**Background**

A provincial police bomb squad needs a tracked bomb disposal robot: a remotely driven vehicle with an arm and gripper that picks up a suspect object and carries it away from people. The squad uses it in its own stations and schools and repairs it itself. One robot is built a year.

**Goals**

- Lift 2 kg from the floor 400 mm ahead of the machine, and hold 2 kg 600 mm ahead at seat height (400 mm).
- Work ahead and to both sides with the tracks standing.
- Grip thin things and things up to 100 mm across.
- Keep the object level within 5° while the arm moves on level ground; it may hold liquid or a tilt switch.
- Drive at 0.35 m/s, turn on the spot, and climb, stop and hold on a 15° ramp.
- Show the operator the way ahead and the object.
- Work for one hour on a charge.

**Constraints**

- Pass doorways 650 mm wide and sills 35 mm high.
- Length without the arm: 900 mm at most, for the squad's van.
- Mass: 50 kg at most, for two people to lift.
- Rain, dust, and air up to 40 °C.
- 24 V system. The squad's charger has a two-pole GX16 plug; its console sends commands at 2.4 GHz and receives video at 5.8 GHz.
- A stop button on the machine cuts all drives. Tracks and arm must then stay where they are, as they must when power fails.
- A knock against the outstretched arm must not break a drive.
- Electronics and drives can be reached with hand tools.
- Material, bought units and outside work: 15,000 euros at most.

The maker is a small machine builder with lathes, mills, saws, welding and printers. Its suppliers offer castings, mouldings, extrusions, cut and bent sheet, gears, springs, heat treatment, coatings and circuit boards.

**Design reasoning**

## What the loads come to

I plan with 57 kg of robot and 2 kg of load. Turning on the spot is harder for the tracks than the ramp. No rollers press the chain down between the sprockets, so the weight stands on the ends of the tracks. At a friction of 0.8, the scrubbing moment is 0.8 × 579 N × 0.599 m / 2 = 139 Nm. Over a 466 mm track gauge that is 298 N a side, or 21 Nm at a 70 mm sprocket radius. The 15° ramp asks 5 Nm a side.

For the arm, the worst case is 2 kg at full stretch. A gripper that stays level loads each arm drive only over its own 400 mm link.

## Choices that set the layout

| Question | Taken | Rejected | Why |
|---|---|---|---|
| Track | bought duplex roller chain with rubber pads | moulded rubber belt | the belt needs a mould, paid for by one robot |
| Hull | flat plates and a bent pan, screwed | weldment | welding pulls the axle bores out of line, and a bent plate could not be exchanged |
| Arm drives | both on the turret, with rods | motors at elbow and wrist | a 1.55 kg drive at the elbow adds 6 Nm at the shoulder, and level would depend on control |
| Last reduction | three gears in line, 3:1 | gearbox on the joint; one gear pair; belt | see "Lifting" |

## A track made of chain

12B-2 chain of 86 links runs over 23-tooth sprockets 599 mm apart. Every outer link carries a pad, 43 a side. Two rows of teeth hold the chain sideways while the robot turns. The price is mass: 4.2 kg a side.

Each axle runs in two 6005 bearings in a flanged housing. A side bar with a 6003 bearing on each axle end keeps the two ends apart against the chain's pull. It is not tied to the hull, so the robot's weight still bears on overhanging axles. Peak chain pull is 56 Nm / 0.07 m = 800 N. As the chain wears, a roller on a clamped arm is swung up under the top run.

A track motor with its adapter and housing reaches 319 mm into a 400 mm hull. Two cannot face each other, so they lie at opposite corners.

## Lifting without tilting

Parallelograms of rods keep the gripper level. A crank at the shoulder and a push rod move the forearm.

The motors lie 106 mm behind the shoulder. A single 3:1 gear pair over that distance needs a 159 mm gear, against a turret nose of 130 mm. A gearbox on the joint itself would carry 84 Nm on its 14 mm shaft; the train leaves it 29 Nm. A belt on an 18 mm pulley radius would pull 1,600 N, too much for one that fits in about 17 mm of width. So gears of 18, 17 and 54 teeth, module 2, do it. With a 540:1 gearbox, 3,800 rpm becomes 14°/s.

| Axis | Needed | Rated / peak |
|---|---|---|
| Each track | 21 Nm, turning on the spot | 28 / 56 Nm |
| Yaw | 14 Nm, arm out across a 15° slope | 19 / 19 Nm |
| Shoulder | 28 Nm: 6.7 kg at 0.4 m, 1.1 kg at 0.2 m | 84 / 110 Nm |
| Elbow | 20 Nm: 4.7 kg at 0.4 m, plus the forearm | 60 / 70 Nm |
| Both jaws | 12 Nm: 2 × 39 N at 0.154 m | 14 / 24 Nm |

The structure is sized at the 110 Nm peak:

- **Large gear:** 2,040 N on a 16.5 mm face gives about 155 MPa at the tooth root, which 7075-T6 takes: it yields at about 500 MPa.
- **Upper arm tube:** 25 × 30 × 2 mm sees about 85 MPa at its screw holes, half the 170 MPa that 6063-T6 bears before it yields.
- **Shoulder shaft:** 17 mm, about 73 Nm or 150 MPa, with the push rod's 70 Nm / (0.075 m × sin 30°) = 1.9 kN added to the gears' loads. Even annealed, 42CrMo4 yields only at about 415 MPa.

The levelling rod would lie flat with the upper arm at 129° and could snap through. The controller stops at 105° and a screw head at 109°.

## A knock on the arm

The yaw worm is self-locking, so a door frame would load its teeth. A friction clutch inside the yaw gear slips at 6 × 117 N × 2 faces × 0.042 m × 0.4 = 23.6 Nm, or about 22 N at the outstretched fingertips. Through the 4:1 gear pair that is 5.9 Nm at the worm gearbox, which is rated for 7 Nm; springs of 210 N would let 10.5 Nm through. A current limit of 1.2 A keeps the drive at 19 Nm, below its clutch. Posts set the length of the disc springs, so nothing needs adjusting. The angle sensor's ring sits on the clutch hub, and the reading stays true after a slip.

A crossed-roller ring of 55 × 120 × 15 mm carries the turret and the arm's overturning moment of about 54 Nm.

## Holding thin and thick things

Each jaw has four serrated finger plates at 20 mm pitch. The jaws are offset by half a pitch and pass between each other, so they close on thin things. They open to 135 mm at the tips. Two gears tie them together. A strain-wave gearmotor drives them at 7.4 Nm, within its 7.7 Nm mean.

A dropped bomb can kill. At a friction of 0.25, bare steel fingertips would hold 2.3 kg at the rated torque, a thin margin for smooth objects; the peak gives more for a short time. So a rubber facing 2 mm thick is bonded to the gripping edge of every finger plate, which stays free of paint. At a friction of 0.5 the fingertips hold 4.6 kg, to be tested on wet and dusty objects.

## What one robot a year asks of the pieces

No mould or die pays back. Flat pieces are laser cut; fits, grooves and pockets follow on the mill.

| Pieces | Material | Process |
|---|---|---|
| Pan, glacis, lid, brackets, tray | 5052, 2 and 3 mm | laser, bend |
| Hull sides, roof, turret plates, rods, side bars | 6061-T6 | laser, then fits on the mill |
| Arm end fittings, wrist block, palm, gear cases | 6061-T6 | milled |
| Arm tubes | 6063-T6 | sawn, drilled |
| Axle housings, hubs, adapters | 6061-T6 | turned |
| Sprockets | 7075-T6 | turned, milled |
| Large gears | 7075-T6 | turned, hobbed, hard anodised |
| Pinions, idlers, jaw gears | 42CrMo4 | turned, hobbed, hardened |
| Axles, shoulder shaft | 42CrMo4 | turned |
| Pivot sleeves and studs | stainless 420 | turned |
| Jaw plates, fingers | S235 | laser |
| Finger facings | NBR rubber, 3 mm sheet | water jet |
| Elbow camera mount | PA12 | sintered |

Motors with gearboxes, bearings, dry bushes, chain, battery, radios and cameras are bought. The controller board is our own.

## Power, stopping and leads

A 25.9 V, 20 Ah pack lies low at the rear, opposite the arm. The stop button and a contact on the key switch are in series. They feed the contactor coil and hold on the transistor through which that coil and the brakes return. Either one cuts the drives and drops the brakes on tracks, shoulder, elbow and jaws; the worm holds yaw. Each track brake holds 0.6 Nm × 50 = 30 Nm against the ramp's 5 Nm.

Seven leads rise through the yaw hub's 28 mm bore. A loose coil below takes up the turret's ±170°. Slit grommets go round leads that already have their plugs.

## Putting it together and getting back in

1. Pan and side plates, axle cartridges, motors, sprockets, chains, side bars.
2. Electronics on their tray, battery, nose and tail rails.
3. The roof with slewing ring, clutch and yaw drive, built on the bench.
4. Far turret plate, shoulder shaft, crank, arm, then the near plate.
5. Gripper, harness, glacis, lid.

For service, the rear lid opens after ten screws. Once the leads are unplugged, the roof lifts off with the whole arm after eight.

## Check against the brief

| Target | Verdict |
|---|---|
| 2 kg from the floor, 400 mm ahead | met: 457 mm ahead of the nose camera |
| 2 kg held 600 mm ahead | met: 691 mm |
| Both sides | met: ±170°; the arm's 54 Nm stay below the 579 N × 0.233 m = 135 Nm that would tip the robot over a track |
| Thin to 100 mm | met: 135 mm opening |
| Level within 5° | met by geometry; play under load to be tested |
| 0.35 m/s, turning, 15° ramp | speed met, 0.44 m/s; torque met, 21 Nm of the rated 28 Nm; grip of the pads to be tested |
| Operator's view | met: cameras on nose, elbow and gripper |
| One hour | to be tested; 518 Wh on board |
| 650 mm door | met: 585 mm over the axle screws |
| 35 mm sill | clearance met, 41.8 mm under the belly screws; climbing to be tested |
| 900 mm length | met: 807 mm with the nose camera |
| 50 kg | **missed**: about 57 kg, to be weighed; 7 kg must come off, first with a lighter duplex chain and its sprockets, the rest to be worked out |
| Rain, dust, 40 °C | seals and drains fitted; to be tested |
| 24 V, charger, console | voltage, plug and radio bands met; pairing with the console to be tested. The squad must still tell me whether its charger ends at 29.4 V, for seven Li-ion cells, and gives 5 A at most; if not, it needs another |
| Stop and power failure | track brakes met, 30 Nm against 5 Nm; arm brakes and circuit to be tested |
| Knock on the arm | **missed**: up and down there is no clutch. Shoulder and elbow need clutches that slip above their load and below their rated torque, and room for them at the large gears is still to be found. Each drive's limit must lie below its clutch. Sideways the yaw clutch lets 23.6 / 4 = 5.9 Nm through to the worm gearbox, which is rated for 7 Nm; to be tested |
| Access with hand tools | met: hex keys undo the lid's ten screws and the roof's eight |
| 15,000 euros | not costed; bought chain and gearmotors, laser-cut plates and the absence of moulds serve it. Suppliers' prices must be gathered and added up before release |

The weak spots are my own trade-offs. The chain is far stronger than 800 N needs, and its mass is a large part of the excess. The gripper can neither roll nor tilt.

I have not yet drawn the lighter chain and the shoulder and elbow clutches into the model that follows, and I won't release it before all of them are in and the robot weighs 50 kg at most.

design.py (build123d, millimetres) builds the pieces and their assembly, and ends with product, the parts list, where each made piece names the folder of its shop programs. Part 1 of 4:

FILE: design.py
"""Tracked bomb disposal robot with a parallelogram arm. The front is -y; the arm works in a plane on the turret."""

import math
import re
from functools import cache
from itertools import cycle

from build123d import *


# ---------------------------------------------------------------- hull
HULL_W, SIDE_T, SKIN_T, ROOF_T = 400, 10, 3, 6
FLOOR_Z, ROOF_Z = 44, 279
NOSE, BROW, NAPE = (-399, 204), (-254, ROOF_Z), (56, ROOF_Z)  # corners of the side view, y and z
TAIL, HEEL, CHIN = (372, 223), (335, FLOOR_Z), (-331, FLOOR_Z)
PANELS = {"glacis": (NOSE, BROW), "roof": (BROW, NAPE), "lid": (NAPE, TAIL), "rear": (TAIL, HEEL), "floor": (HEEL, CHIN), "front": (CHIN, NOSE)}
EDGE_SCREWS = {"glacis": (12, 81, 150), "roof": (14, 108, 202, 296), "lid": (12, 206, 305), "rear": (32, 100), "floor": (85, 173, 333, 493, 581), "front": (78, 146)}
SCREW_X = HULL_W / 2 - 4
CROSS_SCREWS, CROSS_SCREW_AT = (-168, -56, 56, 168), 9  # a row along the nose, and its twin along the tail
SEAM, BEND_R, TIGHT_R = 0.2, 4, 2
SEAL_GAP, SEAL_FREE_T = 2.6, 4  # a sponge strip, squeezed by a third, closes both seams of the roof
SPONGE, REBATE = 3, 2  # a square sponge strip in a rebate, squeezed by a third, closes the side, nose and tail seams
RAIL, RAIL_SCREWS, RAIL_SCREW_AT = 14, (-182, 0, 182), 10.5  # a bar inside nose and tail, screwed to the pan on sealant
DRAIN_D, DRAINS = 6, [(x, y) for x in (-175, 175) for y in (-305, 305)]
BAY_DEPTH, BAY_RIM, BAY_R = 7, 18, 8  # pockets inside the side plates
BAYS = ((-400, -242, 138), (-232, -141, 0), (-109, 4, 0), (14, 127, 0), (137, 248, 0), (258, 400, 138))  # front, rear and lowest z
NOSE_CAMERA_X, NOSE_BRACKET_T, NOSE_BRACKET_W, NOSE_BRACKET_LEG, NOSE_BRACKET_PITCH = -45, 3, 36, 20, 10
STRIP_X, STRIP_S, STRIP_PITCH = -30, 92, 180
POLES, POLE_PITCH, POLE_ROWS, STRIP_H, ENTRY = 8, 20, 12, 18, (7, 6)  # cable entries of the terminal block
GROMMET_S, GROMMET_D = 55, 12  # passes the camera's plug
FITTINGS = {"stop": ("lid", -140, 230, 22.3), "key": ("lid", 120, 230, 22.3), "charge": ("rear", 60, 50, 16.2),
            "radio": ("lid", -160, 140, 6.4), "video": ("lid", -10, 140, 6.4)}  # panel, place on it and hole
ANTENNA_L = 130
AUX_CONTACT, AUX_CONTACT_AT = (14, 10, 10), 14  # under the key isolator
CAMERA, CAMERA_PITCH, LEAD_WAY = (36, 28, 16), 24, 6
CAMERA_WINDOW, BEZEL, CAMERA_LAMP = (27, 16, 4), (1.2, 0.8), (-7, 10, 1.5)  # the bezel's width and height; the lamp's place and diameter
EDGE_BREAK, CUT_BREAK = 0.8, 0.3  # on milled edges, and on the cut edges of what is too long for the tumbler

# ---------------------------------------------------------------- running gear; z runs outward from the hull's side
CHAIN_P, ROLLER_D, ROW_PITCH, ROW_W, PLATE_H, PLATE_T = 19.05, 12.07, 19.46, 11.68, 16, 1.9  # ISO 606 12B-2
LINKS, TEETH, WHEELBASE, FIRST_PIN = 86, 23, 599, -277
SHOE_L, SHOE_H, PAD, DROOP = 35, 10, (35, 37, 8), 0.75  # the lower run hangs down to the floor by DROOP
PITCH_R = CHAIN_P / 2 / math.sin(math.pi / TEETH)
AXLE_Z = PITCH_R + SHOE_H + PAD[2] + DROOP
CHAIN_AT, TOOTH_W, TIP_D, SHROUD_D, HUB_D, HUB_FACE = 33, 10.4, 149, 112, 107, 68
SEAT_R, SEAT_ANGLE, FLANK_R = 6.2, 126, 36
RECESS_D, RECESS_FLOOR, BOSS_D, WEB_AT = 96, 40, 41, 62
WHEEL_SEAT_D, WHEEL_KEY, WHEEL_KEY_AT, KEYWAY_DEPTH, WHEEL_KEY_TOP = 20, (22, 6, 6), 54, 3.5, 12.8  # DIN 6885
BAR_H, BAR_T, BAR_AT, BAR_BEARING_AT = 50, 20, 70, 76
CLIP_GROOVE = (37, 1.6)  # DIN 472 35 x 1.5
BAR_POCKET = (540, 40, 16)
B6003, B6005, B6203 = (17, 35, 10, 22.8), (25, 47, 12, 32), (17, 40, 12, 24.4)  # bore, outside, width, inner ring
LIP_D, SHOULDER_LIP_D = 29, 34  # shoulders behind a 6003 and a 6203
HOUSING_D, HOUSING_L, FLANGE_D, FLANGE_T, FLANGE_PCD, TIE_PCD = 64, 50, 86, 10, 75, 55.5
AXLE_BEARINGS, SEAL, SEAL_AT = (-48, -11), (25, 37, 7), 1.5
AXLE_FLOAT, ADAPTER_DOWELS = 0.2, (TIE_PCD, 2, 22.5)
COVER_T, ADAPTER_D, ADAPTER_L, ADAPTER_SINK, SOCKET_L = 10, 74, 32, (9.5, 6), 28
SOCKET_D, CHIP_GROOVE = 24.9, (19, 4)  # the inner bearing slips over the socket; the broach runs out in the groove
MOTOR_PILOT_D, MOTOR_SHAFT_D, MOTOR_KEY_W, TRACK_MOTOR_PCD = 40, 14, 5, 60
MOTOR_KEYWAY = MOTOR_SHAFT_D / 2 + 2.3  # DIN 6885 5 x 5
WASHER_D, WASHER_T = 22, 2
# As a chain wears, its jockey is swung up from behind the side bar under the top run, and clamped; it takes up more than a pair of links
JOCKEY_Y, JOCKEY_L, JOCKEY_R, JOCKEY_T, JOCKEY_ROLLER, JOCKEY_BOLT_D, JOCKEY_PIN_D = -125, 150, (18, 12), 10, (40, 36), 12, 10

# ---------------------------------------------------------------- inside the hull, all
DECK_Z, TRAY_T, TRAY_Y, TRAY_W, TRAY_SPAN, TRAY_FOOT = 61, 2, -100, 240, 270, 26
BOARD, BOARD_AT, BOARD_HOLES, STANDOFF_D, STANDOFF_L = (160, 110, 1.6), (-45, -150), (150, 100), 4.2, 10
PLUGS = {"yaw": (-54, 43), "shoulder": (-20, 43), "elbow": (14, 43), "grip": (48, 43), "power": (71, 12), "logic": (71, -14), "near brake": (-73, 40), "far brake": (-73, 12),
         **{name: (-60 + 15 * k, -47) for k, name in enumerate(("radio", "yaw angle", "shoulder angle", "crank angle", "video", "driver", "stop", "key", "coil"))}}
BRIDGE_Y, GAP_PAD, GAP_PAD_X = 28, (50, 20, 9), -43  # a soft pad under the yaw and shoulder bridges leads their heat into the tray
UNITS = {"driver": ((85, -150), (70, 90, 32)), "contactor": ((95, -30), (45, 50, 50)), "fuse": ((40, -30), (30, 70, 25)),
         "video": ((-30, -30), (45, 60, 20)), "radio": ((-95, -30), (30, 48, 15)), "branch": ((85, -80), (40, 40, 25)),
         "clamp": ((9, -30), (26, 70, 25))}  # place and size
BATTERY, BATTERY_Y, MAT_T, MAT_FREE_T, CLAMP_W, CLAMP_FOOT = (230, 135, 75), 150, 4, 6, 110, 26
STOP_W, STOP_H, STOP_FOOT, STOP_X, STOP_SCREWS = 70, 25, 26, -50, [(-22, -16), (22, -16)]

# ---------------------------------------------------------------- turret
YAW_Y, YAW = -104, -10
RING, RING_SPLIT, RING_PCD, RING_SCREWS = (55, 120, 15), 85, (65, 105), 8  # crossed-roller slewing ring, size 5515
HUB_FLANGE_D, HUB_RISE, HUB_BORE, HUB_PILOT_D, GEAR_PILOT_D, GEAR_PCD = 124, 14, 28, 40, 36, 45.5
RING_PLAY = 0.04  # between the slewing ring and the three pins that centre it
HUB_GROMMET_D, HUB_GROMMET_T, SLIT_W, SLIT_SLANT = 29, 4, 0.4, 25  # two slit discs, laid round the plugged leads and squeezed into the hub's bore
LEAD_R, LEADS = 9, {"shoulder": (30, 6), "elbow": (150, 6), "grip": (90, 6), "shoulder angle": (-20, 3), "crank angle": (-160, 3),
                    "grip camera": (-115, 3), "elbow camera": (-65, 3)}  # angle in the hub's bore and diameter
CLIP_X, CLIP_Z, CLIP_D, CLIP_T, CLIP_W, CLIP_TAB = -60.5, 170, 13, 2, 15, 16  # grips the hull's end of the harness coil
BUNDLE_D, BUNDLE = 13.9, {"shoulder": -19, "elbow": -161, "grip": 90, "shoulder angle": 35, "crank angle": 145, "grip camera": -106, "elbow camera": -74}  # the leads packed tight
STAY_W, STAY_FOOT, STAY_SCREWS = 24, 42, [(-87, 0), (-101, 0)]
COIL = [(50, 174), (45, 179), (42, 184), (42, 190), (36, 196)]  # radius and height at each further quarter turn
# Slip clutch in the yaw gear: 6 x 117 N on two linings of 42 mean radius, friction 0.4, give way at 23.6 Nm
CLUTCH_D, CLUTCH_SEAT_D, CLUTCH_FLANGE_T, CLUTCH_PCD, LINING_T, CLUTCH_RING_T = 94, 74, 4, 66, 1.5, 3
# Its screws are tightened solid on posts, which set each stack from 8.8 free to 6.2; after 0.7 of wear it still holds the drive's 19 Nm
DISC_SPRINGS, CLUTCH_POST_FOOT, CLUTCH_WASHER = (5.2, 10, 6.2), (7, 3.5), (3.2, 9, 0.8)
FLAG_T, FLAG_H, FLAG_FINGER, FLAG_GAP = 6, 16, (-50, -39), 2  # the finger of the turret's hard stop
STOP_POST_D, STOP_POST_H = 14, 10
YAW_MODULE, YAW_TEETH, YAW_PINION_TEETH, YAW_GEAR_Z, GEAR_W = 1.5, 80, 20, 250, 12
YAW_CENTRES = YAW_MODULE * (YAW_TEETH + YAW_PINION_TEETH) / 2
YAW_BRACKET_Z, YAW_BRACKET_SPAN, YAW_BRACKET_FOOT, YAW_BRACKET_Y = 239, 156, 28, (24, 106)
YAW_BRACKET_SCREWS = [(x, y) for x in (-94, 94) for y in (40, 90)]
YAW_BRACKET_DOWELS, YAW_PILOT_D = [(x, 65) for x in (-94, 94)], 16
YAW_MOTOR_SCREWS = [(x, YAW_CENTRES + y) for x in (-20, 20) for y in (-14, 14)]
PINION_BORE, PINION_W, PINION_HUB_L = 10, 13, 8
PINION_KEY_W, PINION_KEY_OUT, PINION_KEYWAY = 3, 1.2, 6.4  # DIN 6885 3 x 3
MAGNET, HEAD, HEAD_R, HEAD_PITCH = (66.1, 84, 2.5), (10, 22, 4.5), 35, 14  # angle sensor
# Each arm sensor's lead passes its gear sunk in the turret plate, under a guard, and is clipped to the base
GROOVE_R, GROOVE_SWEEP, GROOVE_W, GROOVE_DEPTH, GUARD, GUARD_PITCH = 70, 46, 4, 3.2, (26, 32, 2), 16
LEAD_CLIP, LEAD_CLIP_IN, LEAD_CLIP_W, LEAD_CLIP_TAB = (3, 1, 9), 21, -38, 8  # bore, thickness and width; from the plate; on the base
BASE_Z, BASE_T, BASE_FRONT, BASE_REAR = ROOF_Z + RING[2] + HUB_RISE, 15, -47, 187
BASE_SCREWS, BASE_WINDOW = (-35, 46.5, 128), ((-8.5, 112), 63, 116)
BASE_DOWELS, BASE_DOWEL_HOLE_L = (-18, 165), 11
FAR_U, NEAR_U, CHEEK_T = -62, 45, 6  # inner faces of the turret plates
CHEEK_R, CHEEK_SLOT_R, CHEEK_SLOTS = 65, 51, ((52, 27), (-30, 34))
CHEEK_BACK = [(BASE_REAR, 400), (50, 437), (49, 469), (-20, 460)]

# ---------------------------------------------------------------- arm; points are (rearward, up) on the turret
SHOULDER, UPPER_L, FORE_L = Vector(-30, 395), 400, 400
UPPER_ANGLE, FORE_ANGLE, CRANK_L = 119, 233, 75
LEVEL_ARM, WRIST_ARM = Vector(53, 65), Vector(-46, 65)  # short sides of the two levelling parallelograms
SHOULDER_UP, SHOULDER_STOP = 105, 109  # upper arm above level: the controller's limit and the hard stop; the levelling rod would lie flat at 129
ARM_MODULE, ARM_TEETH, IDLER_TEETH, ARM_PINION_TEETH, MOTOR_ANGLE = 2, 54, 17, 18, -13.5  # one gear train in line on each turret plate
IDLER_AT = ARM_MODULE * (ARM_TEETH + IDLER_TEETH) / 2
ARM_CENTRES = IDLER_AT + ARM_MODULE * (IDLER_TEETH + ARM_PINION_TEETH) / 2
ARM_GEAR_L, ARM_GEAR_HUB, ARM_GEAR_FLOOR, ARM_GEAR_PCD, DOWEL_D, DOWEL_L, DOWEL_HOLE_L = 26, (64, 9.5), 22, 49, 5, 16, 9
TRAIN_W, TRAIN_HUB_D, TRAIN_PLAY, IDLER_PIN, IDLER_BUSH, OUTBOARD_BUSH_D = 17.5, 26, 0.3, (12, 35), (14, 20), 16
OUTBOARD_FLANGE, SHAFT_SHOULDER = (22, 1), (17, 0.5)  # an arm pinion slides onto its key and lies between these two
GEARBOX, GEARBOX_PCD, GEARBOX_PILOT_H, ARM_MOTOR, ARM_BRAKE, SOCKET_AT = (62, 55), 70, 3, (42, 64), (48, 28), 16
CASE_DEPTH, CASE_ROOM, CASE_R, CASE_WALL, CASE_EAR_R, CASE_MOUTH, CASE_HORN_R = 29, 21, 44, 3, 6, (20, 50), 63.5
CASE_SCREWS, CASE_SINK, CASE_DOWEL = [(45, -54), (142, -30), (142, 30), (45, 54)], (7.5, 9.5), (153, 0)
ELBOW_MOTOR = (60, 42)  # a flat motor, its brake and encoder under one cover
SHAFT_END_D, SHAFT_STUB, SHAFT_GAP, WAVE_GAP, ROOT_R = 12, 14, 10, 0.7, 29
CRANK_T, CRANK_EYE_R, CRANK_SPIGOT_D, CRANK_SOCKET_L, CRANK_COLLAR_D = 15, 13, 14, 9, 24  # a screw from behind draws the pin's collar onto the crank
UPPER_TUBE, FORE_TUBE, TUBE_WALL, PLUG_PLAY = (25, 30), (30, 20), 2, 0.3  # depth and width; the play is the plugs' bond line
ROOT_SEAM, TONGUE_SEAM, TONGUE_COLLAR, ELBOW_SEAM, WRIST_SEAM = 45, 59, 47, 45, 21
ROOT_PLUG, PLUG, PLUG_SCREW_AT, ROOT_SCREW_AT = 50, 40, 20, (12, 38)
EYE_T, SLOT_W, EYE_R, TONGUE_T, TONGUE_NECK = 10, 10.4, 9, 18, 20
TONGUE_R, ELBOW_PIVOT, ELBOW_BUSH_L, ELBOW_FLANGE = 14, (8, 15, 17), 8, (23, 1)  # two flanged bushes take the forearm's sideways moment
KNUCKLE_W, KNUCKLE_END, EYE_ROOM, NECK_ROOM = 28, -52, 24, (-45, 42)  # the fork swells round the tongue
ROD_W, LEVEL_ROD_W, LEVEL_ROD_T = 15, 10, 8  # rods and elbow bracket are skimmed to thickness, to turn freely between their pivots' cheeks
BIG_PIVOT, SMALL_PIVOT = (8, 12, 14), (6, 10, 12)  # bolt, sleeve, outside of the bush
BUSH_PRESS = 0.04  # a wrapped bush is so much larger than its H7 seat
BRACKET_U, BRACKET_T, BRACKET_RIM, END_PLAY = 20, 12, 6, 0.2
SLEEVE_ROOM = 0.12  # a sleeve is so much shorter than its fork's slot; the bolt springs the cheeks onto it
MOUNT_PROFILE, MOUNT_SCREWS, MOUNT_FLOOR, MOUNT_CAMERA_Y = [(-52, 74), (30, 74), (30, 85), (18, 87), (-12, 101), (-52, 103)], (-25, 8), 82, 103
MOUNT_TIE = 14
PUSH_TIES, FORE_TIES, TAPE_W, TAPE_TURNS, HARNESS_D = (95, 125, 345), (52, 355), 19, range(58, 218, 20), 6

# ---------------------------------------------------------------- wrist and gripper; heights from the wrist pivot
BLOCK_T, BLOCK_BACK, BLOCK_NECK_R, BLOCK_SHOULDER, BLOCK_SLOT_FLOOR = 20, -36, 12, -18, 48
TOOL_FACE, TOOL_TONGUE, TOOL_SCREWS = -63, 2, (11, 30)
GRIP_MODULE, JAW_TEETH, GRIP_PINION_TEETH, GRIP_PINION_ANGLE = 1.25, 34, 17, 125
JAW_U, JAW_W = GRIP_MODULE * JAW_TEETH / 2, -52
PALM_Z, PALM_HALF, PALM_WALL, PALM_BOSS_R, PALM_THROAT, PALM_BLEND = (3.3, 45.7), 25, 9, 11, -45, 3
DECK_AT, DECK_T, DECK_R, DECK_SCREWS, DECK_CAMERA_W = 68, 8, 33, (20, -4.8), -71
GRIP_PILOT_D, GRIP_MOTOR_PCD, DECK_DOWELS, DECK_SINK, PINION_BUSH = 36, 52, (12.5, -5), (7.5, 2), (12, 8)
FINGER_T, BOTTOM_T, FINGER_PITCH, FINGER_Z = 3, 5, 20, (0.5, -9.5)  # lowest finger of the near and the far jaw
JAW_BOSS_R, JAW_PIN_D, JAW_BUSH, JAW_GEAR_SCREWS, JAW_GEAR_ANGLE = 13, 10, (11, (18, 1)), (14, 30), -40
JAW_OUTER, FINGER_REAR, POSTS = [(51, -103), (36, -13)], -28, [(33, -101), (22, -36)]
WALL_AT, WALL_ANGLE, WALL_L, TAB_L, TAB_PITCH = (38.5, -57.5), -81, 76, 8, 27
GRIP_W, GRIP_R, VEE, SERRATION, FACING_T = -88, 39.1, (-10, 25), (8, 2.5), 2
CUP, CUP_Z, CUP_U = (58, 86, 104), -18, -0.7  # foot, rim, height

PITCH = {3: 0.5, 4: 0.7, 5: 0.8, 6: 1, 8: 1.25, 10: 1.5}  # ISO coarse threads
CLEAR = {3: 3.4, 4: 4.5, 5: 5.5, 6: 6.6, 8: 9, 12: 13}
LEAD_IN, SUNK_D, SMALL_DOWEL_D, STUD_D = 0.4, 9, 4, 4
DOWEL_FLOAT = 0.4  # the second dowel of the yaw bracket, the turret plates and the motor deck lies in a slot, with so much room each way
EDGE_THREAD_L, TIE_THREAD_L, END_THREAD_L, BASE_THREAD_L, GEAR_THREAD_L = 11.5, 12, 20, 15, 12.5  # blind threads
ROOT_THREAD_L, MOUNT_THREAD_L, TOOL_THREAD_L, CLUTCH_THREAD_L, PIN_THREAD_L, HORN_THREAD_L = 15, 9.5, 14, 9.5, 12, 18
RAIL_THREAD_L, LEAD_CLIP_THREAD_L = 8.5, 8.5
SUNK_HEAD = 2.24  # ISO 10642, in diameters
UP, DOWN = (Align.CENTER, Align.CENTER, Align.MIN), (Align.CENTER, Align.CENTER, Align.MAX)
FLIP = Rot(180, 0, 0)


# ================================================================ geometry helpers
def polar(r, angle):
    return Vector(r * math.cos(math.radians(angle)), r * math.sin(math.radians(angle)))


def heading(v):
    return math.degrees(math.atan2(v.Y, v.X))


def circle_of(d, count, start=0):
    return [Pos(polar(d / 2, start + 360 * k / count)) for k in range(count)]


def beside(a, b, t):
    """The line from a to b moved t to its left, as a point and a direction."""
    way = (Vector(b) - Vector(a)).normalized()
    return Vector(a) + Vector(-way.Y, way.X) * t, way


def meet(first, second):
    (p, u), (q, v) = first, second
    return p + u * ((q - p).cross(v).Z / u.cross(v).Z)


def near(sketch, *points):
    return [sketch.vertices().sort_by_distance(p)[0] for p in points]


def tangent_hull(*circles):
    """Corner points of the band round circles (centre, radius) that are listed anticlockwise."""
    points = []
    for (a, ra), (b, rb) in zip(circles, circles[1:] + circles[:1]):
        a, b = Vector(a), Vector(b)
        side = heading(b - a) - math.degrees(math.acos((ra - rb) / (b - a).length))
        points += [a + polar(ra, side)] * bool(ra) + [b + polar(rb, side)]
    return points


def band(*circles):
    """The smallest convex sketch round circles that are listed anticlockwise; a radius of 0 is a corner."""
    with BuildSketch(mode=Mode.PRIVATE) as sketch:
        Polygon(*tangent_hull(*circles), align=None)
        for centre, r in circles:
            if r:
                with Locations(Vector(centre)):
                    Circle(r)
    return sketch.sketch


def stepped(start, outside, inside=None, edge=0.5):
    """Half section (r, z) of a turned piece from steps (diameter, z of its end), its sharp edges chamfered."""
    def side(steps):
        starts = [start] + [z for _, z in steps]
        return [Vector(d / 2, z) for (d, end), begin in zip(steps, starts) for z in (begin, end)]
    corners, points = side(outside) + side(inside or [(0, outside[-1][1])])[::-1], []
    for before, here, after in zip(corners[-1:] + corners, corners, corners[1:] + corners[:1]):
        into, out = here - before, after - here
        if here.X and into.cross(out).Z > 0 and min(into.length, out.length) > 1.9 * edge:
            size = min(edge, into.length / 3, out.length / 3)
            points += [here - into.normalized() * size, here + out.normalized() * size]
        else:
            points.append(here)
    return [(p.X, p.Y) for p in points]


def half_section(points):
    with BuildSketch(Plane.XZ) as sketch:
        Polygon(*points, align=None)
    return sketch.sketch


def folded(plane, points, t, r):
    """Section of a bent sheet: points run along one face, and the metal lies to their left."""
    lines = [beside(a, b, t) for a, b in zip(points, points[1:])]
    other = [lines[0][0], *map(meet, lines, lines[1:]), beside(points[-1], points[-2], -t)[0]]
    with BuildSketch(plane) as sketch:
        Polygon(*points, *other[::-1], align=None)
        for k in range(1, len(points) - 1):
            left = lines[k - 1][1].cross(lines[k][1]).Z > 0
            fillet(near(sketch, Vector(points[k])), r + t * left)
            fillet(near(sketch, other[k]), r + t * (not left))
    return sketch.sketch


def hat(span, foot, foot_z, crown_z):
    """Underside of a top-hat section."""
    half = [(span / 2, crown_z), (span / 2, foot_z), (span / 2 + foot, foot_z)]
    return [(-x, z) for x, z in half[::-1]] + half


def involute(module, teeth, backlash=0.1):
    """Outline of a 20 degree spur gear with a tooth on +X."""
    pitch_r = module * teeth / 2
    base, tip, root = pitch_r * math.cos(math.radians(20)), pitch_r + module, pitch_r - 1.25 * module
    unwound = lambda r: math.tan(math.acos(base / r)) - math.acos(base / r) if r > base else 0
    half = lambda r: math.degrees((math.pi * module - backlash) / 4 / pitch_r + unwound(pitch_r) - unwound(r))
    low, step, edges = max(base, root), 360 / teeth, []
    radii = [low, (low + tip) / 2, tip]
    for at in (k * step for k in range(teeth)):
        rise, fall = ([polar(r, at + way * half(r)) for r in radii] for way in (-1, 1))
        edges += [Edge.make_three_point_arc(*rise), Edge.make_three_point_arc(rise[2], polar(tip, at), fall[2]), Edge.make_three_point_arc(*fall[::-1])]
        gap = [polar(root, at + half(low)), polar(root, at + step / 2), polar(root, at + step - half(low))]
        edges.append(Edge.make_three_point_arc(*gap))
        if low > root:
            edges += [Edge.make_line(fall[0], gap[0]), Edge.make_line(gap[2], polar(low, at + step - half(low)))]
    return Face(Wire(edges))


def meshing(angle, teeth, toward, mate_teeth):
    """The turn of a gear that lies in the direction toward, and meshes with one turned by angle."""
    return toward + 180 + 180 / mate_teeth - (angle - toward) * teeth / mate_teeth


def blind_thread(size, depth):
    Hole(size / 2, depth)
    Hole((size - PITCH[size]) / 2, depth + 3 * PITCH[size])


def seat(d, depth=None):
    """A fitted bore with its lead-in."""
    CounterSinkHole(d / 2, d / 2 + LEAD_IN, depth, 90)


def cut_edges(plate):
    """The outline of a flat piece on both of its faces."""
    faces = plate.faces().sort_by(Axis.Z)
    return faces[0].outer_wire().edges() + faces[-1].outer_wire().edges()


def dowel_slot(at, d):
    """A close fit across, and free along X, where the first dowel lies."""
    with BuildSketch(mode=Mode.PRIVATE) as slot:
        with Locations(at):
            SlotCenterToCenter(2 * DOWEL_FLOAT, d + 0.02)
    return slot.sketch


def panel(name):
    """Frame on a hull panel's outer face: X across the robot, Y along the side view, Z outward."""
    start, way = beside(*PANELS[name], 0)
    return Plane((0, start.X, start.Y), (1, 0, 0), (0, -way.Y, way.X)).location


def panel_length(name):
    return math.dist(*PANELS[name])


def fitting(name):
    on, x, s, _ = FITTINGS[name]
    return panel(on) * Pos(x, s)


def short_of_roof(name):
    """How far a sloping panel ends before the roof, so that its lower edge leaves the gap for the seal."""
    slope = beside(*PANELS[name], 0)[1]
    return (SEAL_GAP + SKIN_T * abs(slope.Y)) / slope.X


def edge_screws(name, across=(-SCREW_X, SCREW_X)):
    return [Pos(x, s) for x in across for s in EDGE_SCREWS[name]]


def chain_pins():
    """Pin centres (y, z) of one track: straight on the floor, round both sprockets, sagging on top by the chain's slack."""
    half = WHEELBASE / 2

    def walk(sag_r):
        lift = math.sqrt((sag_r + PITCH_R) ** 2 - half**2)
        lean = math.atan2(half, lift)
        wrap, hang = PITCH_R * (math.pi + lean), 2 * lean * sag_r

        def at(s):
            s %= WHEELBASE + 2 * wrap + hang
            if s < WHEELBASE:
                return s - half, -PITCH_R - DROOP * min(1, s / 150, (WHEELBASE - s) / 150)
            if (s := s - WHEELBASE) < wrap:
                return half + PITCH_R * math.sin(s / PITCH_R), -PITCH_R * math.cos(s / PITCH_R)
            if (s := s - wrap) < hang:
                return sag_r * math.sin(lean - s / sag_r), lift - sag_r * math.cos(lean - s / sag_r)
            turn = (s - hang) / PITCH_R - lean
            return -half - PITCH_R * math.sin(turn), PITCH_R * math.cos(turn)

        runs = [FIRST_PIN + half]
        for _ in range(LINKS):
            s = runs[-1] + CHAIN_P
            for _ in range(3):
                s += CHAIN_P - math.dist(at(runs[-1]), at(s))
            runs.append(s)
        return [at(s) for s in runs[:-1]], runs[-1] - runs[0] - (WHEELBASE + 2 * wrap + hang)

    slack, taut = 500, 50000
    for _ in range(30):
        pins, spare = walk(middle := math.sqrt(slack * taut))
        slack, taut = (slack, middle) if spare > 0 else (middle, taut)
    return [Vector(y, z + AXLE_Z) for y, z in pins]


# ================================================================ places
ACROSS = Plane.YZ.location
SIDES = [Location(), Rot(0, 0, 180)]  # the running gear is the same on both sides, so the motors lie at opposite corners
PINS = chain_pins()
LINK_PLACES = [Pos((a + b) / 2) * Rot(0, 0, heading(a - b)) for a, b in zip(PINS, PINS[1:] + PINS[:1])]  # Y points out of the loop
CHAINS = [side * Pos(HULL_W / 2 + CHAIN_AT, 0, 0) * ACROSS for side in SIDES]
AXLE_Y = (WHEELBASE / 2, -WHEELBASE / 2)  # drive, idler
AXLES = [side * Pos(HULL_W / 2, y, AXLE_Z) * ACROSS for side in SIDES for y in AXLE_Y]
PHASES = [heading(min(PINS, key=lambda p: -p.X * y) - Vector(y, AXLE_Z)) for y in AXLE_Y] * 2
WHEELS = [axle * Rot(0, 0, phase) for axle, phase in zip(AXLES, PHASES)]
TRACK_MOTOR_FACE = -HOUSING_L - ADAPTER_L
JOCKEYS = [Pos(way * HULL_W / 2, JOCKEY_Y, AXLE_Z) * ACROSS * turn for way, turn in ((1, Location()), (-1, FLIP))]

FLOOR_TOP = FLOOR_Z + SKIN_T
TRAY_SCREWS = [(x * (TRAY_SPAN / 2 + 16), TRAY_Y + y * (TRAY_W / 2 - 20)) for x in (-1, 1) for y in (-1, 1)]
CLAMP_SPAN = BATTERY[0] + 2 * BEND_R
CLAMP_SCREWS = [(x * (CLAMP_SPAN / 2 + 16), BATTERY_Y + y * (CLAMP_W / 2 - 15)) for x in (-1, 1) for y in (-1, 1)]
STOPS = [Pos(STOP_X, BATTERY_Y) * side * Pos(0, -BATTERY[1] / 2) for side in SIDES]
FLOOR_STUDS = TRAY_SCREWS + CLAMP_SCREWS + [tuple((stop * Pos(*screw)).position)[:2] for stop in STOPS for screw in STOP_SCREWS]
STANDOFFS = [(BOARD_AT[0] + x * BOARD_HOLES[0] / 2, BOARD_AT[1] + y * BOARD_HOLES[1] / 2) for x in (-1, 1) for y in (-1, 1)]
UNIT_SCREWS = [(x, y + way * (size[1] / 2 - 8)) for (x, y), size in UNITS.values() for way in (-1, 1)]
STRIP_SCREWS = [Pos(STRIP_X + way * STRIP_PITCH / 2, STRIP_S) for way in (-1, 1)]
CAMERA_SCREWS = [Pos(way * CAMERA_PITCH / 2, 0) for way in (-1, 1)]
NOSE_BRACKET_SCREWS = [Pos(NOSE_CAMERA_X + way * NOSE_BRACKET_PITCH / 2, panel_length("front") - RAIL_SCREW_AT) for way in (-1, 1)]
# Frames on the top panel and on the pan's wall at either end of the hull; Y leads away from the corner
ENDS = {"nose": (panel("glacis"), panel("front") * Pos(0, panel_length("front")) * Rot(0, 0, 180)),
        "tail": (panel("lid") * Pos(0, panel_length("lid")) * Rot(0, 0, 180), panel("rear"))}
TOP_SCREWS = {end: [top * Pos(x, CROSS_SCREW_AT) for x in CROSS_SCREWS] for end, (top, _) in ENDS.items()}
WALL_SCREWS = {end: [wall * Pos(x, RAIL_SCREW_AT) for x in RAIL_SCREWS] for end, (_, wall) in ENDS.items()}
NOSE_CAMERA_Z = NOSE[1] + 10
NOSE_CAMERA = Plane((NOSE_CAMERA_X, NOSE[0] - NOSE_BRACKET_T, NOSE_CAMERA_Z), (1, 0, 0), (0, -1, 0)).location

YAW_AXIS = Pos(0, YAW_Y, 0)
TURRET = YAW_AXIS * Rot(0, 0, YAW)
YAW_PINION = YAW_AXIS * Pos(0, YAW_CENTRES, 0) * Rot(0, 0, meshing(YAW, YAW_TEETH, 90, YAW_PINION_TEETH))
INNER_RING_HOLES, OUTER_RING_HOLES = (circle_of(pcd, RING_SCREWS, 180 / RING_SCREWS) for pcd in RING_PCD)
RING_PINS = circle_of(RING[1] + RING_PLAY + DOWEL_D, 3, 30)
CLUTCH_SCREWS = circle_of(CLUTCH_PCD, 6)
STAY_X = CLIP_X - CLIP_D / 2 - CLIP_T
CLIP_SCREW = Pos(STAY_X, 0, CLIP_Z + CLIP_TAB) * Rot(0, 90, 0)
STOP_POST_AT = (CHEEK_T + FLAG_T / 2 - FAR_U, -sum(FLAG_FINGER) / 2)  # opposite the finger: they meet at 171 degrees either way
HEAD_SCREWS = [Pos(0, way * HEAD_PITCH / 2) for way in (-1, 1)]
YAW_HEAD = Pos(0, HEAD_R, YAW_BRACKET_Z + SKIN_T) * Rot(0, 0, 90)

ARM = TURRET * ACROSS  # X rearward, Y up, Z across toward the near plate
ELBOW = SHOULDER + polar(UPPER_L, UPPER_ANGLE)
WRIST = ELBOW + polar(FORE_L, FORE_ANGLE)
CRANK_ANGLE = FORE_ANGLE - 180
CRANK_PIN, TAIL_PIN = (joint + polar(CRANK_L, CRANK_ANGLE) for joint in (SHOULDER, ELBOW))
ANCHOR, LEVEL_PIN, TOP_PIN, WRIST_PIN = SHOULDER + LEVEL_ARM, ELBOW + LEVEL_ARM, ELBOW + WRIST_ARM, WRIST + WRIST_ARM
TRAIN = Pos(SHOULDER) * Rot(0, 0, MOTOR_ANGLE)
IDLER, MOTOR = (SHOULDER + polar(r, MOTOR_ANGLE) for r in (IDLER_AT, ARM_CENTRES))
GEARBOX_SCREWS = [Pos(MOTOR) * screw for screw in circle_of(GEARBOX_PCD, 4, 45)]
ARM_STOP_ANGLE = 180 - SHOULDER_STOP - math.degrees(math.asin((UPPER_TUBE[0] + 10) / 2 / CASE_HORN_R))  # of the M6 head that the upper arm meets
CASE_HORNS = [polar(CASE_HORN_R, way * (ARM_STOP_ANGLE - MOTOR_ANGLE)) for way in (-1, 1)]
ROOT_U = UPPER_TUBE[1] / 2
CRANK_U = -ROOT_U - 2 - CRANK_T
LEVEL_ROD_U = (BRACKET_U + BRACKET_T + NEAR_U) / 2
STUD_COLLAR = LEVEL_ROD_U - LEVEL_ROD_T / 2 - END_PLAY - BRACKET_U - BRACKET_T
STANDOFF_COLLAR = BRACKET_U - SLOT_W / 2
KNUCKLE_SLOT_W = TONGUE_T + 2 * ELBOW_FLANGE[1] + END_PLAY + SLEEVE_ROOM
GROOVE = Pos(SHOULDER + Vector(GROOVE_R - HEAD_R, -HEAD[1] / 2 - 2))  # centre of the arc that starts under the read head
GUARD_AT = GROOVE * Rot(0, 0, GROOVE_SWEEP / 2) * Pos(-GROOVE_R, 0)
GUARD_SCREWS = [Pos(way * GUARD_PITCH / 2, 0) for way in (-1, 1)]
LEAD_CLIPS = [Pos(u, LEAD_CLIP_W + LEAD_CLIP_TAB, BASE_T) for u in (NEAR_U - LEAD_CLIP_IN, FAR_U + LEAD_CLIP_IN)]  # their screws on the base


def on_arm(point, u=0, angle=0):
    return ARM * Pos(point.X, point.Y, u) * Rot(0, 0, angle)


ARM_GEARS = [on_arm(SHOULDER, ROOT_U, UPPER_ANGLE), on_arm(SHOULDER, CRANK_U, CRANK_ANGLE) * FLIP]
GEARBOXES = [on_arm(MOTOR, NEAR_U + CHEEK_T), on_arm(MOTOR, FAR_U - CHEEK_T) * Rot(0, 180, 0)]
ARM_HEADS = [on_arm(SHOULDER - Vector(HEAD_R, 0), NEAR_U) * FLIP, on_arm(SHOULDER - Vector(HEAD_R, 0), FAR_U)]
IDLER_TURNS = [meshing(angle, ARM_TEETH, MOTOR_ANGLE, IDLER_TEETH) for angle in (UPPER_ANGLE, CRANK_ANGLE)]
CASE_FLOORS = [(NEAR_U - CASE_ROOM, Location()), (FAR_U + CASE_ROOM, FLIP)]  # the hubs of idlers and pinions point at the plate
PINION_RISE = OUTBOARD_FLANGE[1] + END_PLAY
IDLER_GEARS = [on_arm(IDLER, u, angle) * turn * Pos(0, 0, TRAIN_PLAY) for angle, (u, turn) in zip(IDLER_TURNS, CASE_FLOORS)]
ARM_PINIONS = [on_arm(MOTOR, u, meshing(angle, IDLER_TEETH, MOTOR_ANGLE, ARM_PINION_TEETH)) * turn * Pos(0, 0, PINION_RISE) for angle, (u, turn) in zip(IDLER_TURNS, CASE_FLOORS)]
UPPER, FORE = on_arm(SHOULDER, 0, UPPER_ANGLE), on_arm(ELBOW, 0, FORE_ANGLE)
PUSH_ROD, FORE_ROD = on_arm(CRANK_PIN, 0, UPPER_ANGLE), on_arm(WRIST_PIN, 0, CRANK_ANGLE)
UPPER_SCREWS = [*(ROOT_SEAM + x for x in ROOT_SCREW_AT), UPPER_L - TONGUE_SEAM - PLUG_SCREW_AT]
FORE_SCREWS = [ELBOW_SEAM + PLUG_SCREW_AT, FORE_L - WRIST_SEAM - PLUG_SCREW_AT]
MOUNT_CAMERA = Plane((MOUNT_PROFILE[0][0], MOUNT_CAMERA_Y, BRACKET_T / 2), (0, 0, 1), (-1, 0, 0)).location

GRIPPER = TURRET * Pos(0, WRIST.X + TOOL_FACE, WRIST.Y)
GRIP_MOTOR_AT = Vector(JAW_U, JAW_W) + polar(GRIP_MODULE * (JAW_TEETH + GRIP_PINION_TEETH) / 2, GRIP_PINION_ANGLE)
GRIP_MOTOR_SCREWS = [Pos(GRIP_MOTOR_AT) * screw for screw in circle_of(GRIP_MOTOR_PCD, 3, 30)]
JAW_GEAR_TURN = 90 / JAW_TEETH  # a quarter pitch between teeth and screws lets two like gears mesh
JAW_GEAR_HOLES = [polar(JAW_GEAR_SCREWS[0], way * JAW_GEAR_SCREWS[1] - JAW_GEAR_TURN) for way in (-1, 1)]
JAW_PLATE_HOLES = [polar(JAW_GEAR_SCREWS[0], JAW_GEAR_ANGLE + way * JAW_GEAR_SCREWS[1]) for way in (-1, 1)]
JAW_GEAR_PIN, JAW_PLATE_PIN = (polar(JAW_GEAR_SCREWS[0], angle) for angle in (-JAW_GEAR_TURN, JAW_GEAR_ANGLE))
DECK_SCREW_PLACES, DECK_DOWEL_PLACES = ([(way * x, y) for way in (-1, 1)] for x, y in (DECK_SCREWS, DECK_DOWELS))
JAW_BOTTOM = [z + FINGER_T / 2 - BOTTOM_T for z in FINGER_Z]
JAW_TOP = [z + 3 * FINGER_PITCH for z in FINGER_Z]
JAW_GEAR_Z = [JAW_TOP[0] - FINGER_T / 2 - GEAR_W, JAW_TOP[1] + FINGER_T / 2]
JAW_PIN_TOP = [JAW_TOP[0] + FINGER_T / 2, JAW_GEAR_Z[1] + GEAR_W]
JAW_PIN_L = [top - bottom for top, bottom in zip(JAW_PIN_TOP, JAW_BOTTOM)]
GRIP_PINION = GRIPPER * Pos(GRIP_MOTOR_AT) * Rot(0, 0, meshing(JAW_GEAR_ANGLE + JAW_GEAR_TURN, JAW_TEETH, GRIP_PINION_ANGLE, GRIP_PINION_TEETH))


def on_jaw(side, z, at=(0, 0)):
    """An upright place on the near (0) or far (1) jaw."""
    way = 1 - 2 * side
    return GRIPPER * Pos(way * (JAW_U + at[0]), JAW_W + at[1], z)


def finger_level(side, level):
    return on_jaw(side, FINGER_Z[side] + level * FINGER_PITCH) * Rot(0, 180 * side, 0)


def tube_screws(xs, depth):
    return [Pos(x, way * depth / 2, 0) * Rot(-90 * way, 0, 0) for x in xs for way in (-1, 1)]


# ================================================================ hull
EDGE_THREADS = [ACROSS.inverse() * panel(name) * screw * Pos(0, 0, -(ROOF_T if name == "roof" else SKIN_T)) for name in PANELS
                for screw in edge_screws(name, [SCREW_X - HULL_W / 2 + SIDE_T])]


def side_outline():
    inner = {name: beside(*corners, -SKIN_T) for name, corners in PANELS.items()}
    front, rear = BROW[0] - SEAL_GAP, NAPE[0] + SEAL_GAP
    upright = lambda y: (Vector(y, 0), Vector(0, 1))
    heel, chin = meet(inner["rear"], inner["floor"]), meet(inner["floor"], inner["front"])
    with BuildSketch(mode=Mode.PRIVATE) as outline:
        Polygon(chin, heel, meet(inner["lid"], inner["rear"]), meet(inner["lid"], upright(rear)), (rear, ROOF_Z - ROOF_T),
                (front, ROOF_Z - ROOF_T), meet(inner["glacis"], upright(front)), meet(inner["front"], inner["glacis"]), align=None)
        fillet(near(outline, heel, chin), BEND_R + 2)
    return outline.sketch


def side_rim(proud):
    """The band round a side plate from the floor of its rebate to so far beyond its edge."""
    with BuildSketch(mode=Mode.PRIVATE) as rim:
        offset(side_outline(), proud)
        add(offset(side_outline(), -REBATE, mode=Mode.PRIVATE), mode=Mode.SUBTRACT)
    return rim.sketch


def make_side_plate():
    rims = [beside(*corners, -BAY_RIM - (ROOF_T if name == "roof" else SKIN_T)) for name, corners in PANELS.items()][::-1]
    with BuildPart() as plate:
        extrude(side_outline(), SIDE_T)
        extrude(side_rim(1), SPONGE, mode=Mode.SUBTRACT)
        with Locations(*[(y, AXLE_Z) for y in AXLE_Y]):
            Hole(HOUSING_D / 2 + 0.1)
            with Locations(*circle_of(FLANGE_PCD, 4, 45)):
                Hole(5 / 2)
        with Locations(*EDGE_THREADS):
            blind_thread(4, EDGE_THREAD_L)
        with Locations((JOCKEY_Y, AXLE_Z)):
            Hole(CLEAR[JOCKEY_BOLT_D] / 2)
        with BuildSketch() as bays:
            for start, end, lowest in BAYS:
                with Locations((start, lowest)):
                    Rectangle(end - start, ROOF_Z, align=Align.MIN)
            Polygon(*map(meet, rims, rims[1:] + rims[:1]), align=None, mode=Mode.INTERSECT)
            fillet(bays.vertices(), BAY_R)
        extrude(amount=BAY_DEPTH, mode=Mode.SUBTRACT)
    return plate.part


def make_far_side_plate():
    with BuildPart() as plate:
        mirror(make_side_plate(), Plane.XY.offset(SIDE_T / 2))
    return plate.part


def rail_section(end):
    """Corners (y, z) of the bar that fills the inside corner, in the frame of the top panel."""
    top, wall = ENDS[end]
    _, y, z = (top.inverse() * wall * Pos(0, 1)).position
    face = beside((0, 0), (y, z), SKIN_T)
    corner, foot = (meet(face, (Vector(0, -depth), Vector(1, 0))) for depth in (SKIN_T, SKIN_T + RAIL))
    return [(corner.X, corner.Y), (foot.X, foot.Y), (corner.X + RAIL, foot.Y), (corner.X + RAIL, corner.Y)]


RAIL_L = HULL_W - 2 * SIDE_T - SEAM
RAIL_THREADS = {end: [ENDS[end][0].inverse() * screw * Pos(0, 0, -SKIN_T) for screw in TOP_SCREWS[end] + WALL_SCREWS[end] + more]
                for end, more in (("nose", [panel("front") * screw for screw in NOSE_BRACKET_SCREWS]), ("tail", []))}
RAIL_REBATES = {end: Pos(0, rail_section(end)[0][0] + SPONGE, -SKIN_T - REBATE) for end in ENDS}


def rail(end):
    with BuildPart() as bar:
        with BuildSketch(Plane.YZ):
            Polygon(*rail_section(end), align=None)
        extrude(amount=RAIL_L / 2, both=True)
        with Locations(RAIL_REBATES[end]):
            Box(HULL_W, RAIL, RAIL, align=(Align.CENTER, Align.MAX, Align.MIN), mode=Mode.SUBTRACT)
        with Locations(*RAIL_THREADS[end]):
            blind_thread(4, RAIL_THREAD_L)
    return bar.part


def make_nose_rail():
    return rail("nose")


def make_tail_rail():
    return rail("tail")


def short_of(corner, toward, by):
    start, way = beside(corner, toward, 0)
    return (start + way * by).X, (start + way * by).Y


PAN_LINE = [short_of(NOSE, CHIN, SKIN_T + SEAM), CHIN, HEEL, short_of(TAIL, HEEL, SKIN_T + 2 * SEAM)]


def make_belly_pan():
    with BuildPart() as pan:
        extrude(folded(Plane.YZ, PAN_LINE, SKIN_T, BEND_R), HULL_W / 2, both=True)
        cut_faces = pan.faces().filter_by(Axis.X) + pan.faces().sort_by(SortBy.AREA)[:2]
        chamfer([edge for edge in cut_faces.edges() if edge.length > SKIN_T + 0.1], CUT_BREAK)
        with Locations(*[panel(name) * screw for name in ("front", "floor", "rear") for screw in edge_screws(name)],
                       *[panel("front") * screw for screw in STRIP_SCREWS + NOSE_BRACKET_SCREWS], *WALL_SCREWS["nose"], *WALL_SCREWS["tail"]):
            Hole(CLEAR[4] / 2, 2 * SKIN_T)
        with Locations(*[(x, y, FLOOR_Z) for x, y in FLOOR_STUDS]):
            Hole(STUD_D / 2, 2 * SKIN_T)
        with Locations(*[(x, y, FLOOR_Z) for x, y in DRAINS]):
            Hole(DRAIN_D / 2, 2 * SKIN_T)
        with Locations(fitting("charge")):
            Hole(FITTINGS["charge"][-1] / 2, 2 * SKIN_T)
    return pan.part


def make_glacis():
    with BuildPart() as glacis:
        with BuildSketch():
            with Locations((0, SEAM)):
                Rectangle(HULL_W, panel_length("glacis") - short_of_roof("glacis") - SEAM, align=(Align.CENTER, Align.MIN))
        extrude(amount=SKIN_T)
        chamfer(cut_edges(glacis), CUT_BREAK)
        with Locations(*edge_screws("glacis"), *[(x, CROSS_SCREW_AT) for x in CROSS_SCREWS]):
            Hole(CLEAR[4] / 2)
        with Locations((NOSE_CAMERA_X, GROMMET_S)):
            Hole(GROMMET_D / 2)
    return glacis.part


def make_rear_lid():
    with BuildPart() as lid:
        with BuildSketch():
            with Locations((0, short_of_roof("lid"))):
                Rectangle(HULL_W, panel_length("lid") - short_of_roof("lid"), align=(Align.CENTER, Align.MIN))
        extrude(amount=SKIN_T)
        chamfer(cut_edges(lid), CUT_BREAK)
        with Locations(*edge_screws("lid"), *[(x, panel_length("lid") - CROSS_SCREW_AT) for x in CROSS_SCREWS]):
            Hole(CLEAR[4] / 2)
        for on, x, s, d in FITTINGS.values():
            if on == "lid":
                with Locations((x, s)):
                    Hole(d / 2)
    return lid.part


def make_roof():
    with BuildPart() as roof:
        with BuildSketch():
            Rectangle(HULL_W, panel_length("roof"), align=(Align.CENTER, Align.MIN))
        extrude(amount=ROOF_T)
        chamfer(cut_edges(roof), CUT_BREAK)
        with Locations(*edge_screws("roof")):
            Hole(CLEAR[4] / 2)
        with Locations((0, YAW_Y - BROW[0])):
            Hole(RING_SPLIT / 2 + 1)
            with Locations(*OUTER_RING_HOLES):
                Hole(CLEAR[5] / 2)
            with Locations(STOP_POST_AT):
                Hole(6 / 2)
            with Locations(*YAW_BRACKET_SCREWS, *STAY_SCREWS):
                Hole(5 / 2)
            with Locations(*RING_PINS, *YAW_BRACKET_DOWELS):
                Hole(DOWEL_D / 2 - 0.01)
    return roof.part


NOSE_BRACKET_LINE = [short_of(NOSE, CHIN, NOSE_BRACKET_LEG), NOSE, (NOSE[0], NOSE_CAMERA_Z + 10)]


def lead_slot():
    """Open to the top, so that a camera's lead drops in with its plug on."""
    with BuildSketch(mode=Mode.PRIVATE) as slot:
        SlotCenterPoint((0, CAMERA[1] / 2), (0, 0), LEAD_WAY)
    return slot.sketch

def make_nose_bracket():
    with BuildPart() as bracket:
        extrude(folded(Plane.YZ.offset(NOSE_CAMERA_X), NOSE_BRACKET_LINE, NOSE_BRACKET_T, BEND_R), NOSE_BRACKET_W / 2, both=True)
        with Locations(*[panel("front") * screw for screw in NOSE_BRACKET_SCREWS]):
            Hole(CLEAR[4] / 2, 2 * NOSE_BRACKET_T)
        with Locations(*[NOSE_CAMERA * screw for screw in CAMERA_SCREWS]):
            Hole(CLEAR[3] / 2, 2 * NOSE_BRACKET_T)
        extrude(NOSE_CAMERA * lead_slot(), -NOSE_BRACKET_T, mode=Mode.SUBTRACT)
    return bracket.part


TRAY_LINE = hat(TRAY_SPAN, TRAY_FOOT, FLOOR_TOP, DECK_Z)
CLAMP_LINE = hat(CLAMP_SPAN, CLAMP_FOOT, FLOOR_TOP, FLOOR_TOP + MAT_T + BATTERY[2])
YAW_BRACKET_LINE = hat(YAW_BRACKET_SPAN, YAW_BRACKET_FOOT, ROOF_Z - ROOF_T - SKIN_T, YAW_BRACKET_Z)


def make_tray():
    with BuildPart() as tray:
        extrude(folded(Plane.XZ.offset(-TRAY_Y), TRAY_LINE, TRAY_T, TIGHT_R), TRAY_W / 2, both=True)
        for holes, d in ((TRAY_SCREWS, CLEAR[4]), (UNIT_SCREWS, CLEAR[3]), (STANDOFFS, STANDOFF_D)):
            with Locations(*holes):
                Hole(d / 2)
    return tray.part


def make_battery_clamp():
    with BuildPart() as clamp:
        extrude(folded(Plane.XZ.offset(-BATTERY_Y), CLAMP_LINE, TRAY_T, TIGHT_R), CLAMP_W / 2, both=True)
        with Locations(*CLAMP_SCREWS):
            Hole(CLEAR[4] / 2)
    return clamp.part


STAY_LINE = [(STAY_X - STAY_FOOT, ROOF_Z - ROOF_T), (STAY_X, ROOF_Z - ROOF_T), (STAY_X, CLIP_Z + CLIP_D / 2)][::-1]


def make_harness_stay():
    with BuildPart() as stay:
        extrude(folded(Plane.XZ, STAY_LINE, TRAY_T, TIGHT_R), STAY_W / 2, both=True)
        with Locations(CLIP_SCREW, *[(x, y, ROOF_Z - ROOF_T) for x, y in STAY_SCREWS]):
            Hole(CLEAR[5] / 2, 2 * TRAY_T)
    return stay.part


STOP_LINE = [(-STOP_FOOT, 0), (0, 0), (0, STOP_H)]


def make_battery_stop():
    with BuildPart() as stop:
        extrude(folded(Plane.YZ, STOP_LINE, TRAY_T, TIGHT_R), STOP_W / 2, both=True)
        with Locations(*STOP_SCREWS):
            Hole(CLEAR[4] / 2)
    return stop.part


def make_battery_mat():
    with BuildPart() as mat:
        with BuildSketch():
            RectangleRounded(BATTERY[0], BATTERY[1], 5)
        extrude(amount=MAT_FREE_T)
    return mat.part


def make_controller_board():
    with BuildPart() as board:
        with BuildSketch():
            Rectangle(BOARD[0], BOARD[1])
            with GridLocations(*BOARD_HOLES, 2, 2):
                Circle(3.2 / 2, mode=Mode.SUBTRACT)
        extrude(amount=BOARD[2])
    return board.part


# ================================================================ running gear
HOUSING = stepped(-HOUSING_L, [(HOUSING_D, 0), (FLANGE_D, FLANGE_T)],
                  [(B6005[1], AXLE_BEARINGS[1] + B6005[2]), (SEAL[1], SEAL_AT + SEAL[2]), (30, FLANGE_T)])
AXLE_END = BAR_BEARING_AT + B6003[2] - 0.4
AXLE_STEPS = [(B6005[0], AXLE_BEARINGS[0] + B6005[2]), (30, AXLE_BEARINGS[1]), (B6005[0], RECESS_FLOOR), (WHEEL_SEAT_D - 0.02, HUB_FACE - 0.3), (B6003[0], AXLE_END)]
IDLER_AXLE = stepped(AXLE_BEARINGS[0], AXLE_STEPS)
SOCKET_END = AXLE_BEARINGS[0] - SOCKET_L
SOCKET_FLOOR = SOCKET_END + SOCKET_L
DRIVE_AXLE = stepped(SOCKET_END, [(SOCKET_D, AXLE_BEARINGS[0]), *AXLE_STEPS], [(MOTOR_SHAFT_D, SOCKET_FLOOR), (0, AXLE_END)])
SPIGOT = (B6005[1] - 0.05, AXLE_BEARINGS[0] + HOUSING_L - AXLE_FLOAT)
COVER = stepped(-COVER_T, [(HOUSING_D, 0), SPIGOT], [(0, -1), (39, SPIGOT[1])])
ADAPTER = stepped(-ADAPTER_L, [(ADAPTER_D, 0), SPIGOT], [(MOTOR_PILOT_D + 0.05, SPIGOT[1])])
AXLE_SPACER = stepped(0, [(WASHER_D + 4, 5), (WASHER_D, BAR_BEARING_AT - HUB_FACE)], [(B6003[0] + 0.2, BAR_BEARING_AT - HUB_FACE)], 0.3)
END_WASHER = stepped(0, [(WASHER_D, WASHER_T)], [(8.4, WASHER_T)], 0.3)
ROWS = [CHAIN_AT + way * ROW_PITCH / 2 for way in (-1, 1)]


def tooth_row(z):
    """Corners of one row of teeth in section: its flanks lean in toward the tip."""
    return [(TIP_D / 2 - 7, z - TOOTH_W / 2), (TIP_D / 2, z - TOOTH_W / 2 + 1.8), (TIP_D / 2, z + TOOTH_W / 2 - 1.8), (TIP_D / 2 - 7, z + TOOTH_W / 2)]


SPROCKET = [(RECESS_D / 2, ROWS[0] - TOOTH_W / 2), *tooth_row(ROWS[0]), (SHROUD_D / 2, ROWS[0] + TOOTH_W / 2), (SHROUD_D / 2, ROWS[1] - TOOTH_W / 2),
            *tooth_row(ROWS[1]), (HUB_D / 2, ROWS[1] + TOOTH_W / 2), (HUB_D / 2, HUB_FACE - 1), (HUB_D / 2 - 1, HUB_FACE),
            (WHEEL_SEAT_D / 2 + 0.5, HUB_FACE), (WHEEL_SEAT_D / 2, HUB_FACE - 0.5), (WHEEL_SEAT_D / 2, RECESS_FLOOR + 0.5),
            (WHEEL_SEAT_D / 2 + 0.5, RECESS_FLOOR), (RECESS_D / 2, RECESS_FLOOR)]


def make_axle_housing():
    with BuildPart() as housing:
        revolve(half_section(HOUSING), Axis.Z)
        with Locations(*circle_of(FLANGE_PCD, 4, 45)):
            Hole(CLEAR[5] / 2)
        with Locations(*circle_of(TIE_PCD, 4)):
            Hole(CLEAR[4] / 2)
        with Locations(*[Pos(0, 0, -HOUSING_L) * hole for hole in circle_of(*ADAPTER_DOWELS)]):
            Hole(SMALL_DOWEL_D / 2 + 0.01, DOWEL_HOLE_L)
    return housing.part


def axle(section):
    with BuildPart() as shaft:
        revolve(half_section(section), Axis.Z)
        with BuildSketch(Plane.YZ.offset(WHEEL_SEAT_D / 2 - KEYWAY_DEPTH)):
            with Locations((0, WHEEL_KEY_AT)):
                SlotOverall(WHEEL_KEY[0], WHEEL_KEY[1], rotation=90)
        extrude(amount=WHEEL_KEY[2], mode=Mode.SUBTRACT)
        with Locations((0, 0, AXLE_END)):
            blind_thread(8, END_THREAD_L)
    return shaft.part


def make_idler_axle():
    return axle(IDLER_AXLE)


def make_drive_axle():
    with BuildPart() as shaft:
        add(axle(DRIVE_AXLE))
        with Locations((0, 0, SOCKET_FLOOR)):
            Cylinder(CHIP_GROOVE[0] / 2, CHIP_GROOVE[1], align=DOWN, mode=Mode.SUBTRACT)
            Box(MOTOR_KEYWAY, MOTOR_KEY_W, SOCKET_L, align=(Align.MIN, Align.CENTER, Align.MAX), mode=Mode.SUBTRACT)  # the wall stays closed over the key
    return shaft.part


def make_axle_cover():
    with BuildPart() as cover:
        revolve(half_section(COVER), Axis.Z)
        with Locations(*circle_of(TIE_PCD, 4)):
            Hole(4 / 2)
    return cover.part


def make_motor_adapter():
    with BuildPart() as adapter:
        revolve(half_section(ADAPTER), Axis.Z)
        with Locations(*circle_of(TIE_PCD, 4)):
            blind_thread(4, TIE_THREAD_L)
        with Locations(*circle_of(TRACK_MOTOR_PCD, 4, 45)):
            CounterBoreHole(CLEAR[5] / 2, ADAPTER_SINK[0] / 2, ADAPTER_SINK[1])
        with Locations(*circle_of(*ADAPTER_DOWELS)):
            Hole(SMALL_DOWEL_D / 2 - 0.01, DOWEL_HOLE_L)
    return adapter.part


def tooth_gap():
    """One gap of the ISO 606 tooth form on +X: a roller seat and two flanks."""
    centre = Vector(PITCH_R + SEAT_R - ROLLER_D / 2, 0)
    side = 180 - SEAT_ANGLE / 2
    flank = [centre + polar(SEAT_R + FLANK_R, side) + polar(FLANK_R, side - 180 + turn) for turn in (0, 9, 18)]
    mirrored = [Vector(p.X, -p.Y) for p in flank]
    with BuildSketch(mode=Mode.PRIVATE) as gap:
        with BuildLine():
            ThreePointArc(mirrored[0], centre - Vector(SEAT_R, 0), flank[0])
            ThreePointArc(*flank)
            ThreePointArc(*mirrored)
            Line(flank[2], mirrored[2])
        make_face()
    return gap.sketch


def make_sprocket():
    with BuildPart() as sprocket:
        revolve(half_section(SPROCKET), Axis.Z)
        with BuildSketch():
            with PolarLocations(0, TEETH):
                add(tooth_gap())
            Rectangle(WHEEL_KEY_TOP, WHEEL_KEY[1], align=(Align.MIN, Align.CENTER))
        extrude(amount=HUB_FACE, mode=Mode.SUBTRACT)
        with BuildSketch():
            Circle(RECESS_D / 2)
            Circle(BOSS_D / 2, mode=Mode.SUBTRACT)
        extrude(amount=WEB_AT, mode=Mode.SUBTRACT)
    return sprocket.part


def turned(section):
    with BuildPart() as piece:
        revolve(half_section(section), Axis.Z)
    return piece.part


def make_axle_spacer():
    return turned(AXLE_SPACER)


def make_end_washer():
    return turned(END_WASHER)


def make_side_bar():
    with BuildPart() as bar:
        with BuildSketch():
            SlotCenterToCenter(WHEELBASE, BAR_H)
        extrude(amount=BAR_T)
        chamfer(bar.faces().sort_by(Axis.Z)[-1].edges(), EDGE_BREAK)
        with Locations(*[(y, 0, BAR_T) for y in AXLE_Y]):
            Hole(LIP_D / 2)
            seat(B6003[1], BAR_AT + BAR_T - BAR_BEARING_AT)
        with Locations(*[(y, 0, BAR_BEARING_AT + B6003[2] - BAR_AT) for y in AXLE_Y]):
            Cylinder(CLIP_GROOVE[0] / 2, CLIP_GROOVE[1], align=UP, mode=Mode.SUBTRACT)
        with BuildSketch():
            RectangleRounded(BAR_POCKET[0], BAR_POCKET[1], 10)
        extrude(amount=BAR_POCKET[2], mode=Mode.SUBTRACT)
    return bar.part


def make_jockey_arm():
    with BuildPart() as arm:
        extrude(band(((0, 0), JOCKEY_R[0]), ((JOCKEY_L, 0), JOCKEY_R[1])), JOCKEY_T)
        Hole(CLEAR[JOCKEY_BOLT_D] / 2)
        with Locations((JOCKEY_L, 0)):
            Hole(JOCKEY_PIN_D / 2)
    return arm.part
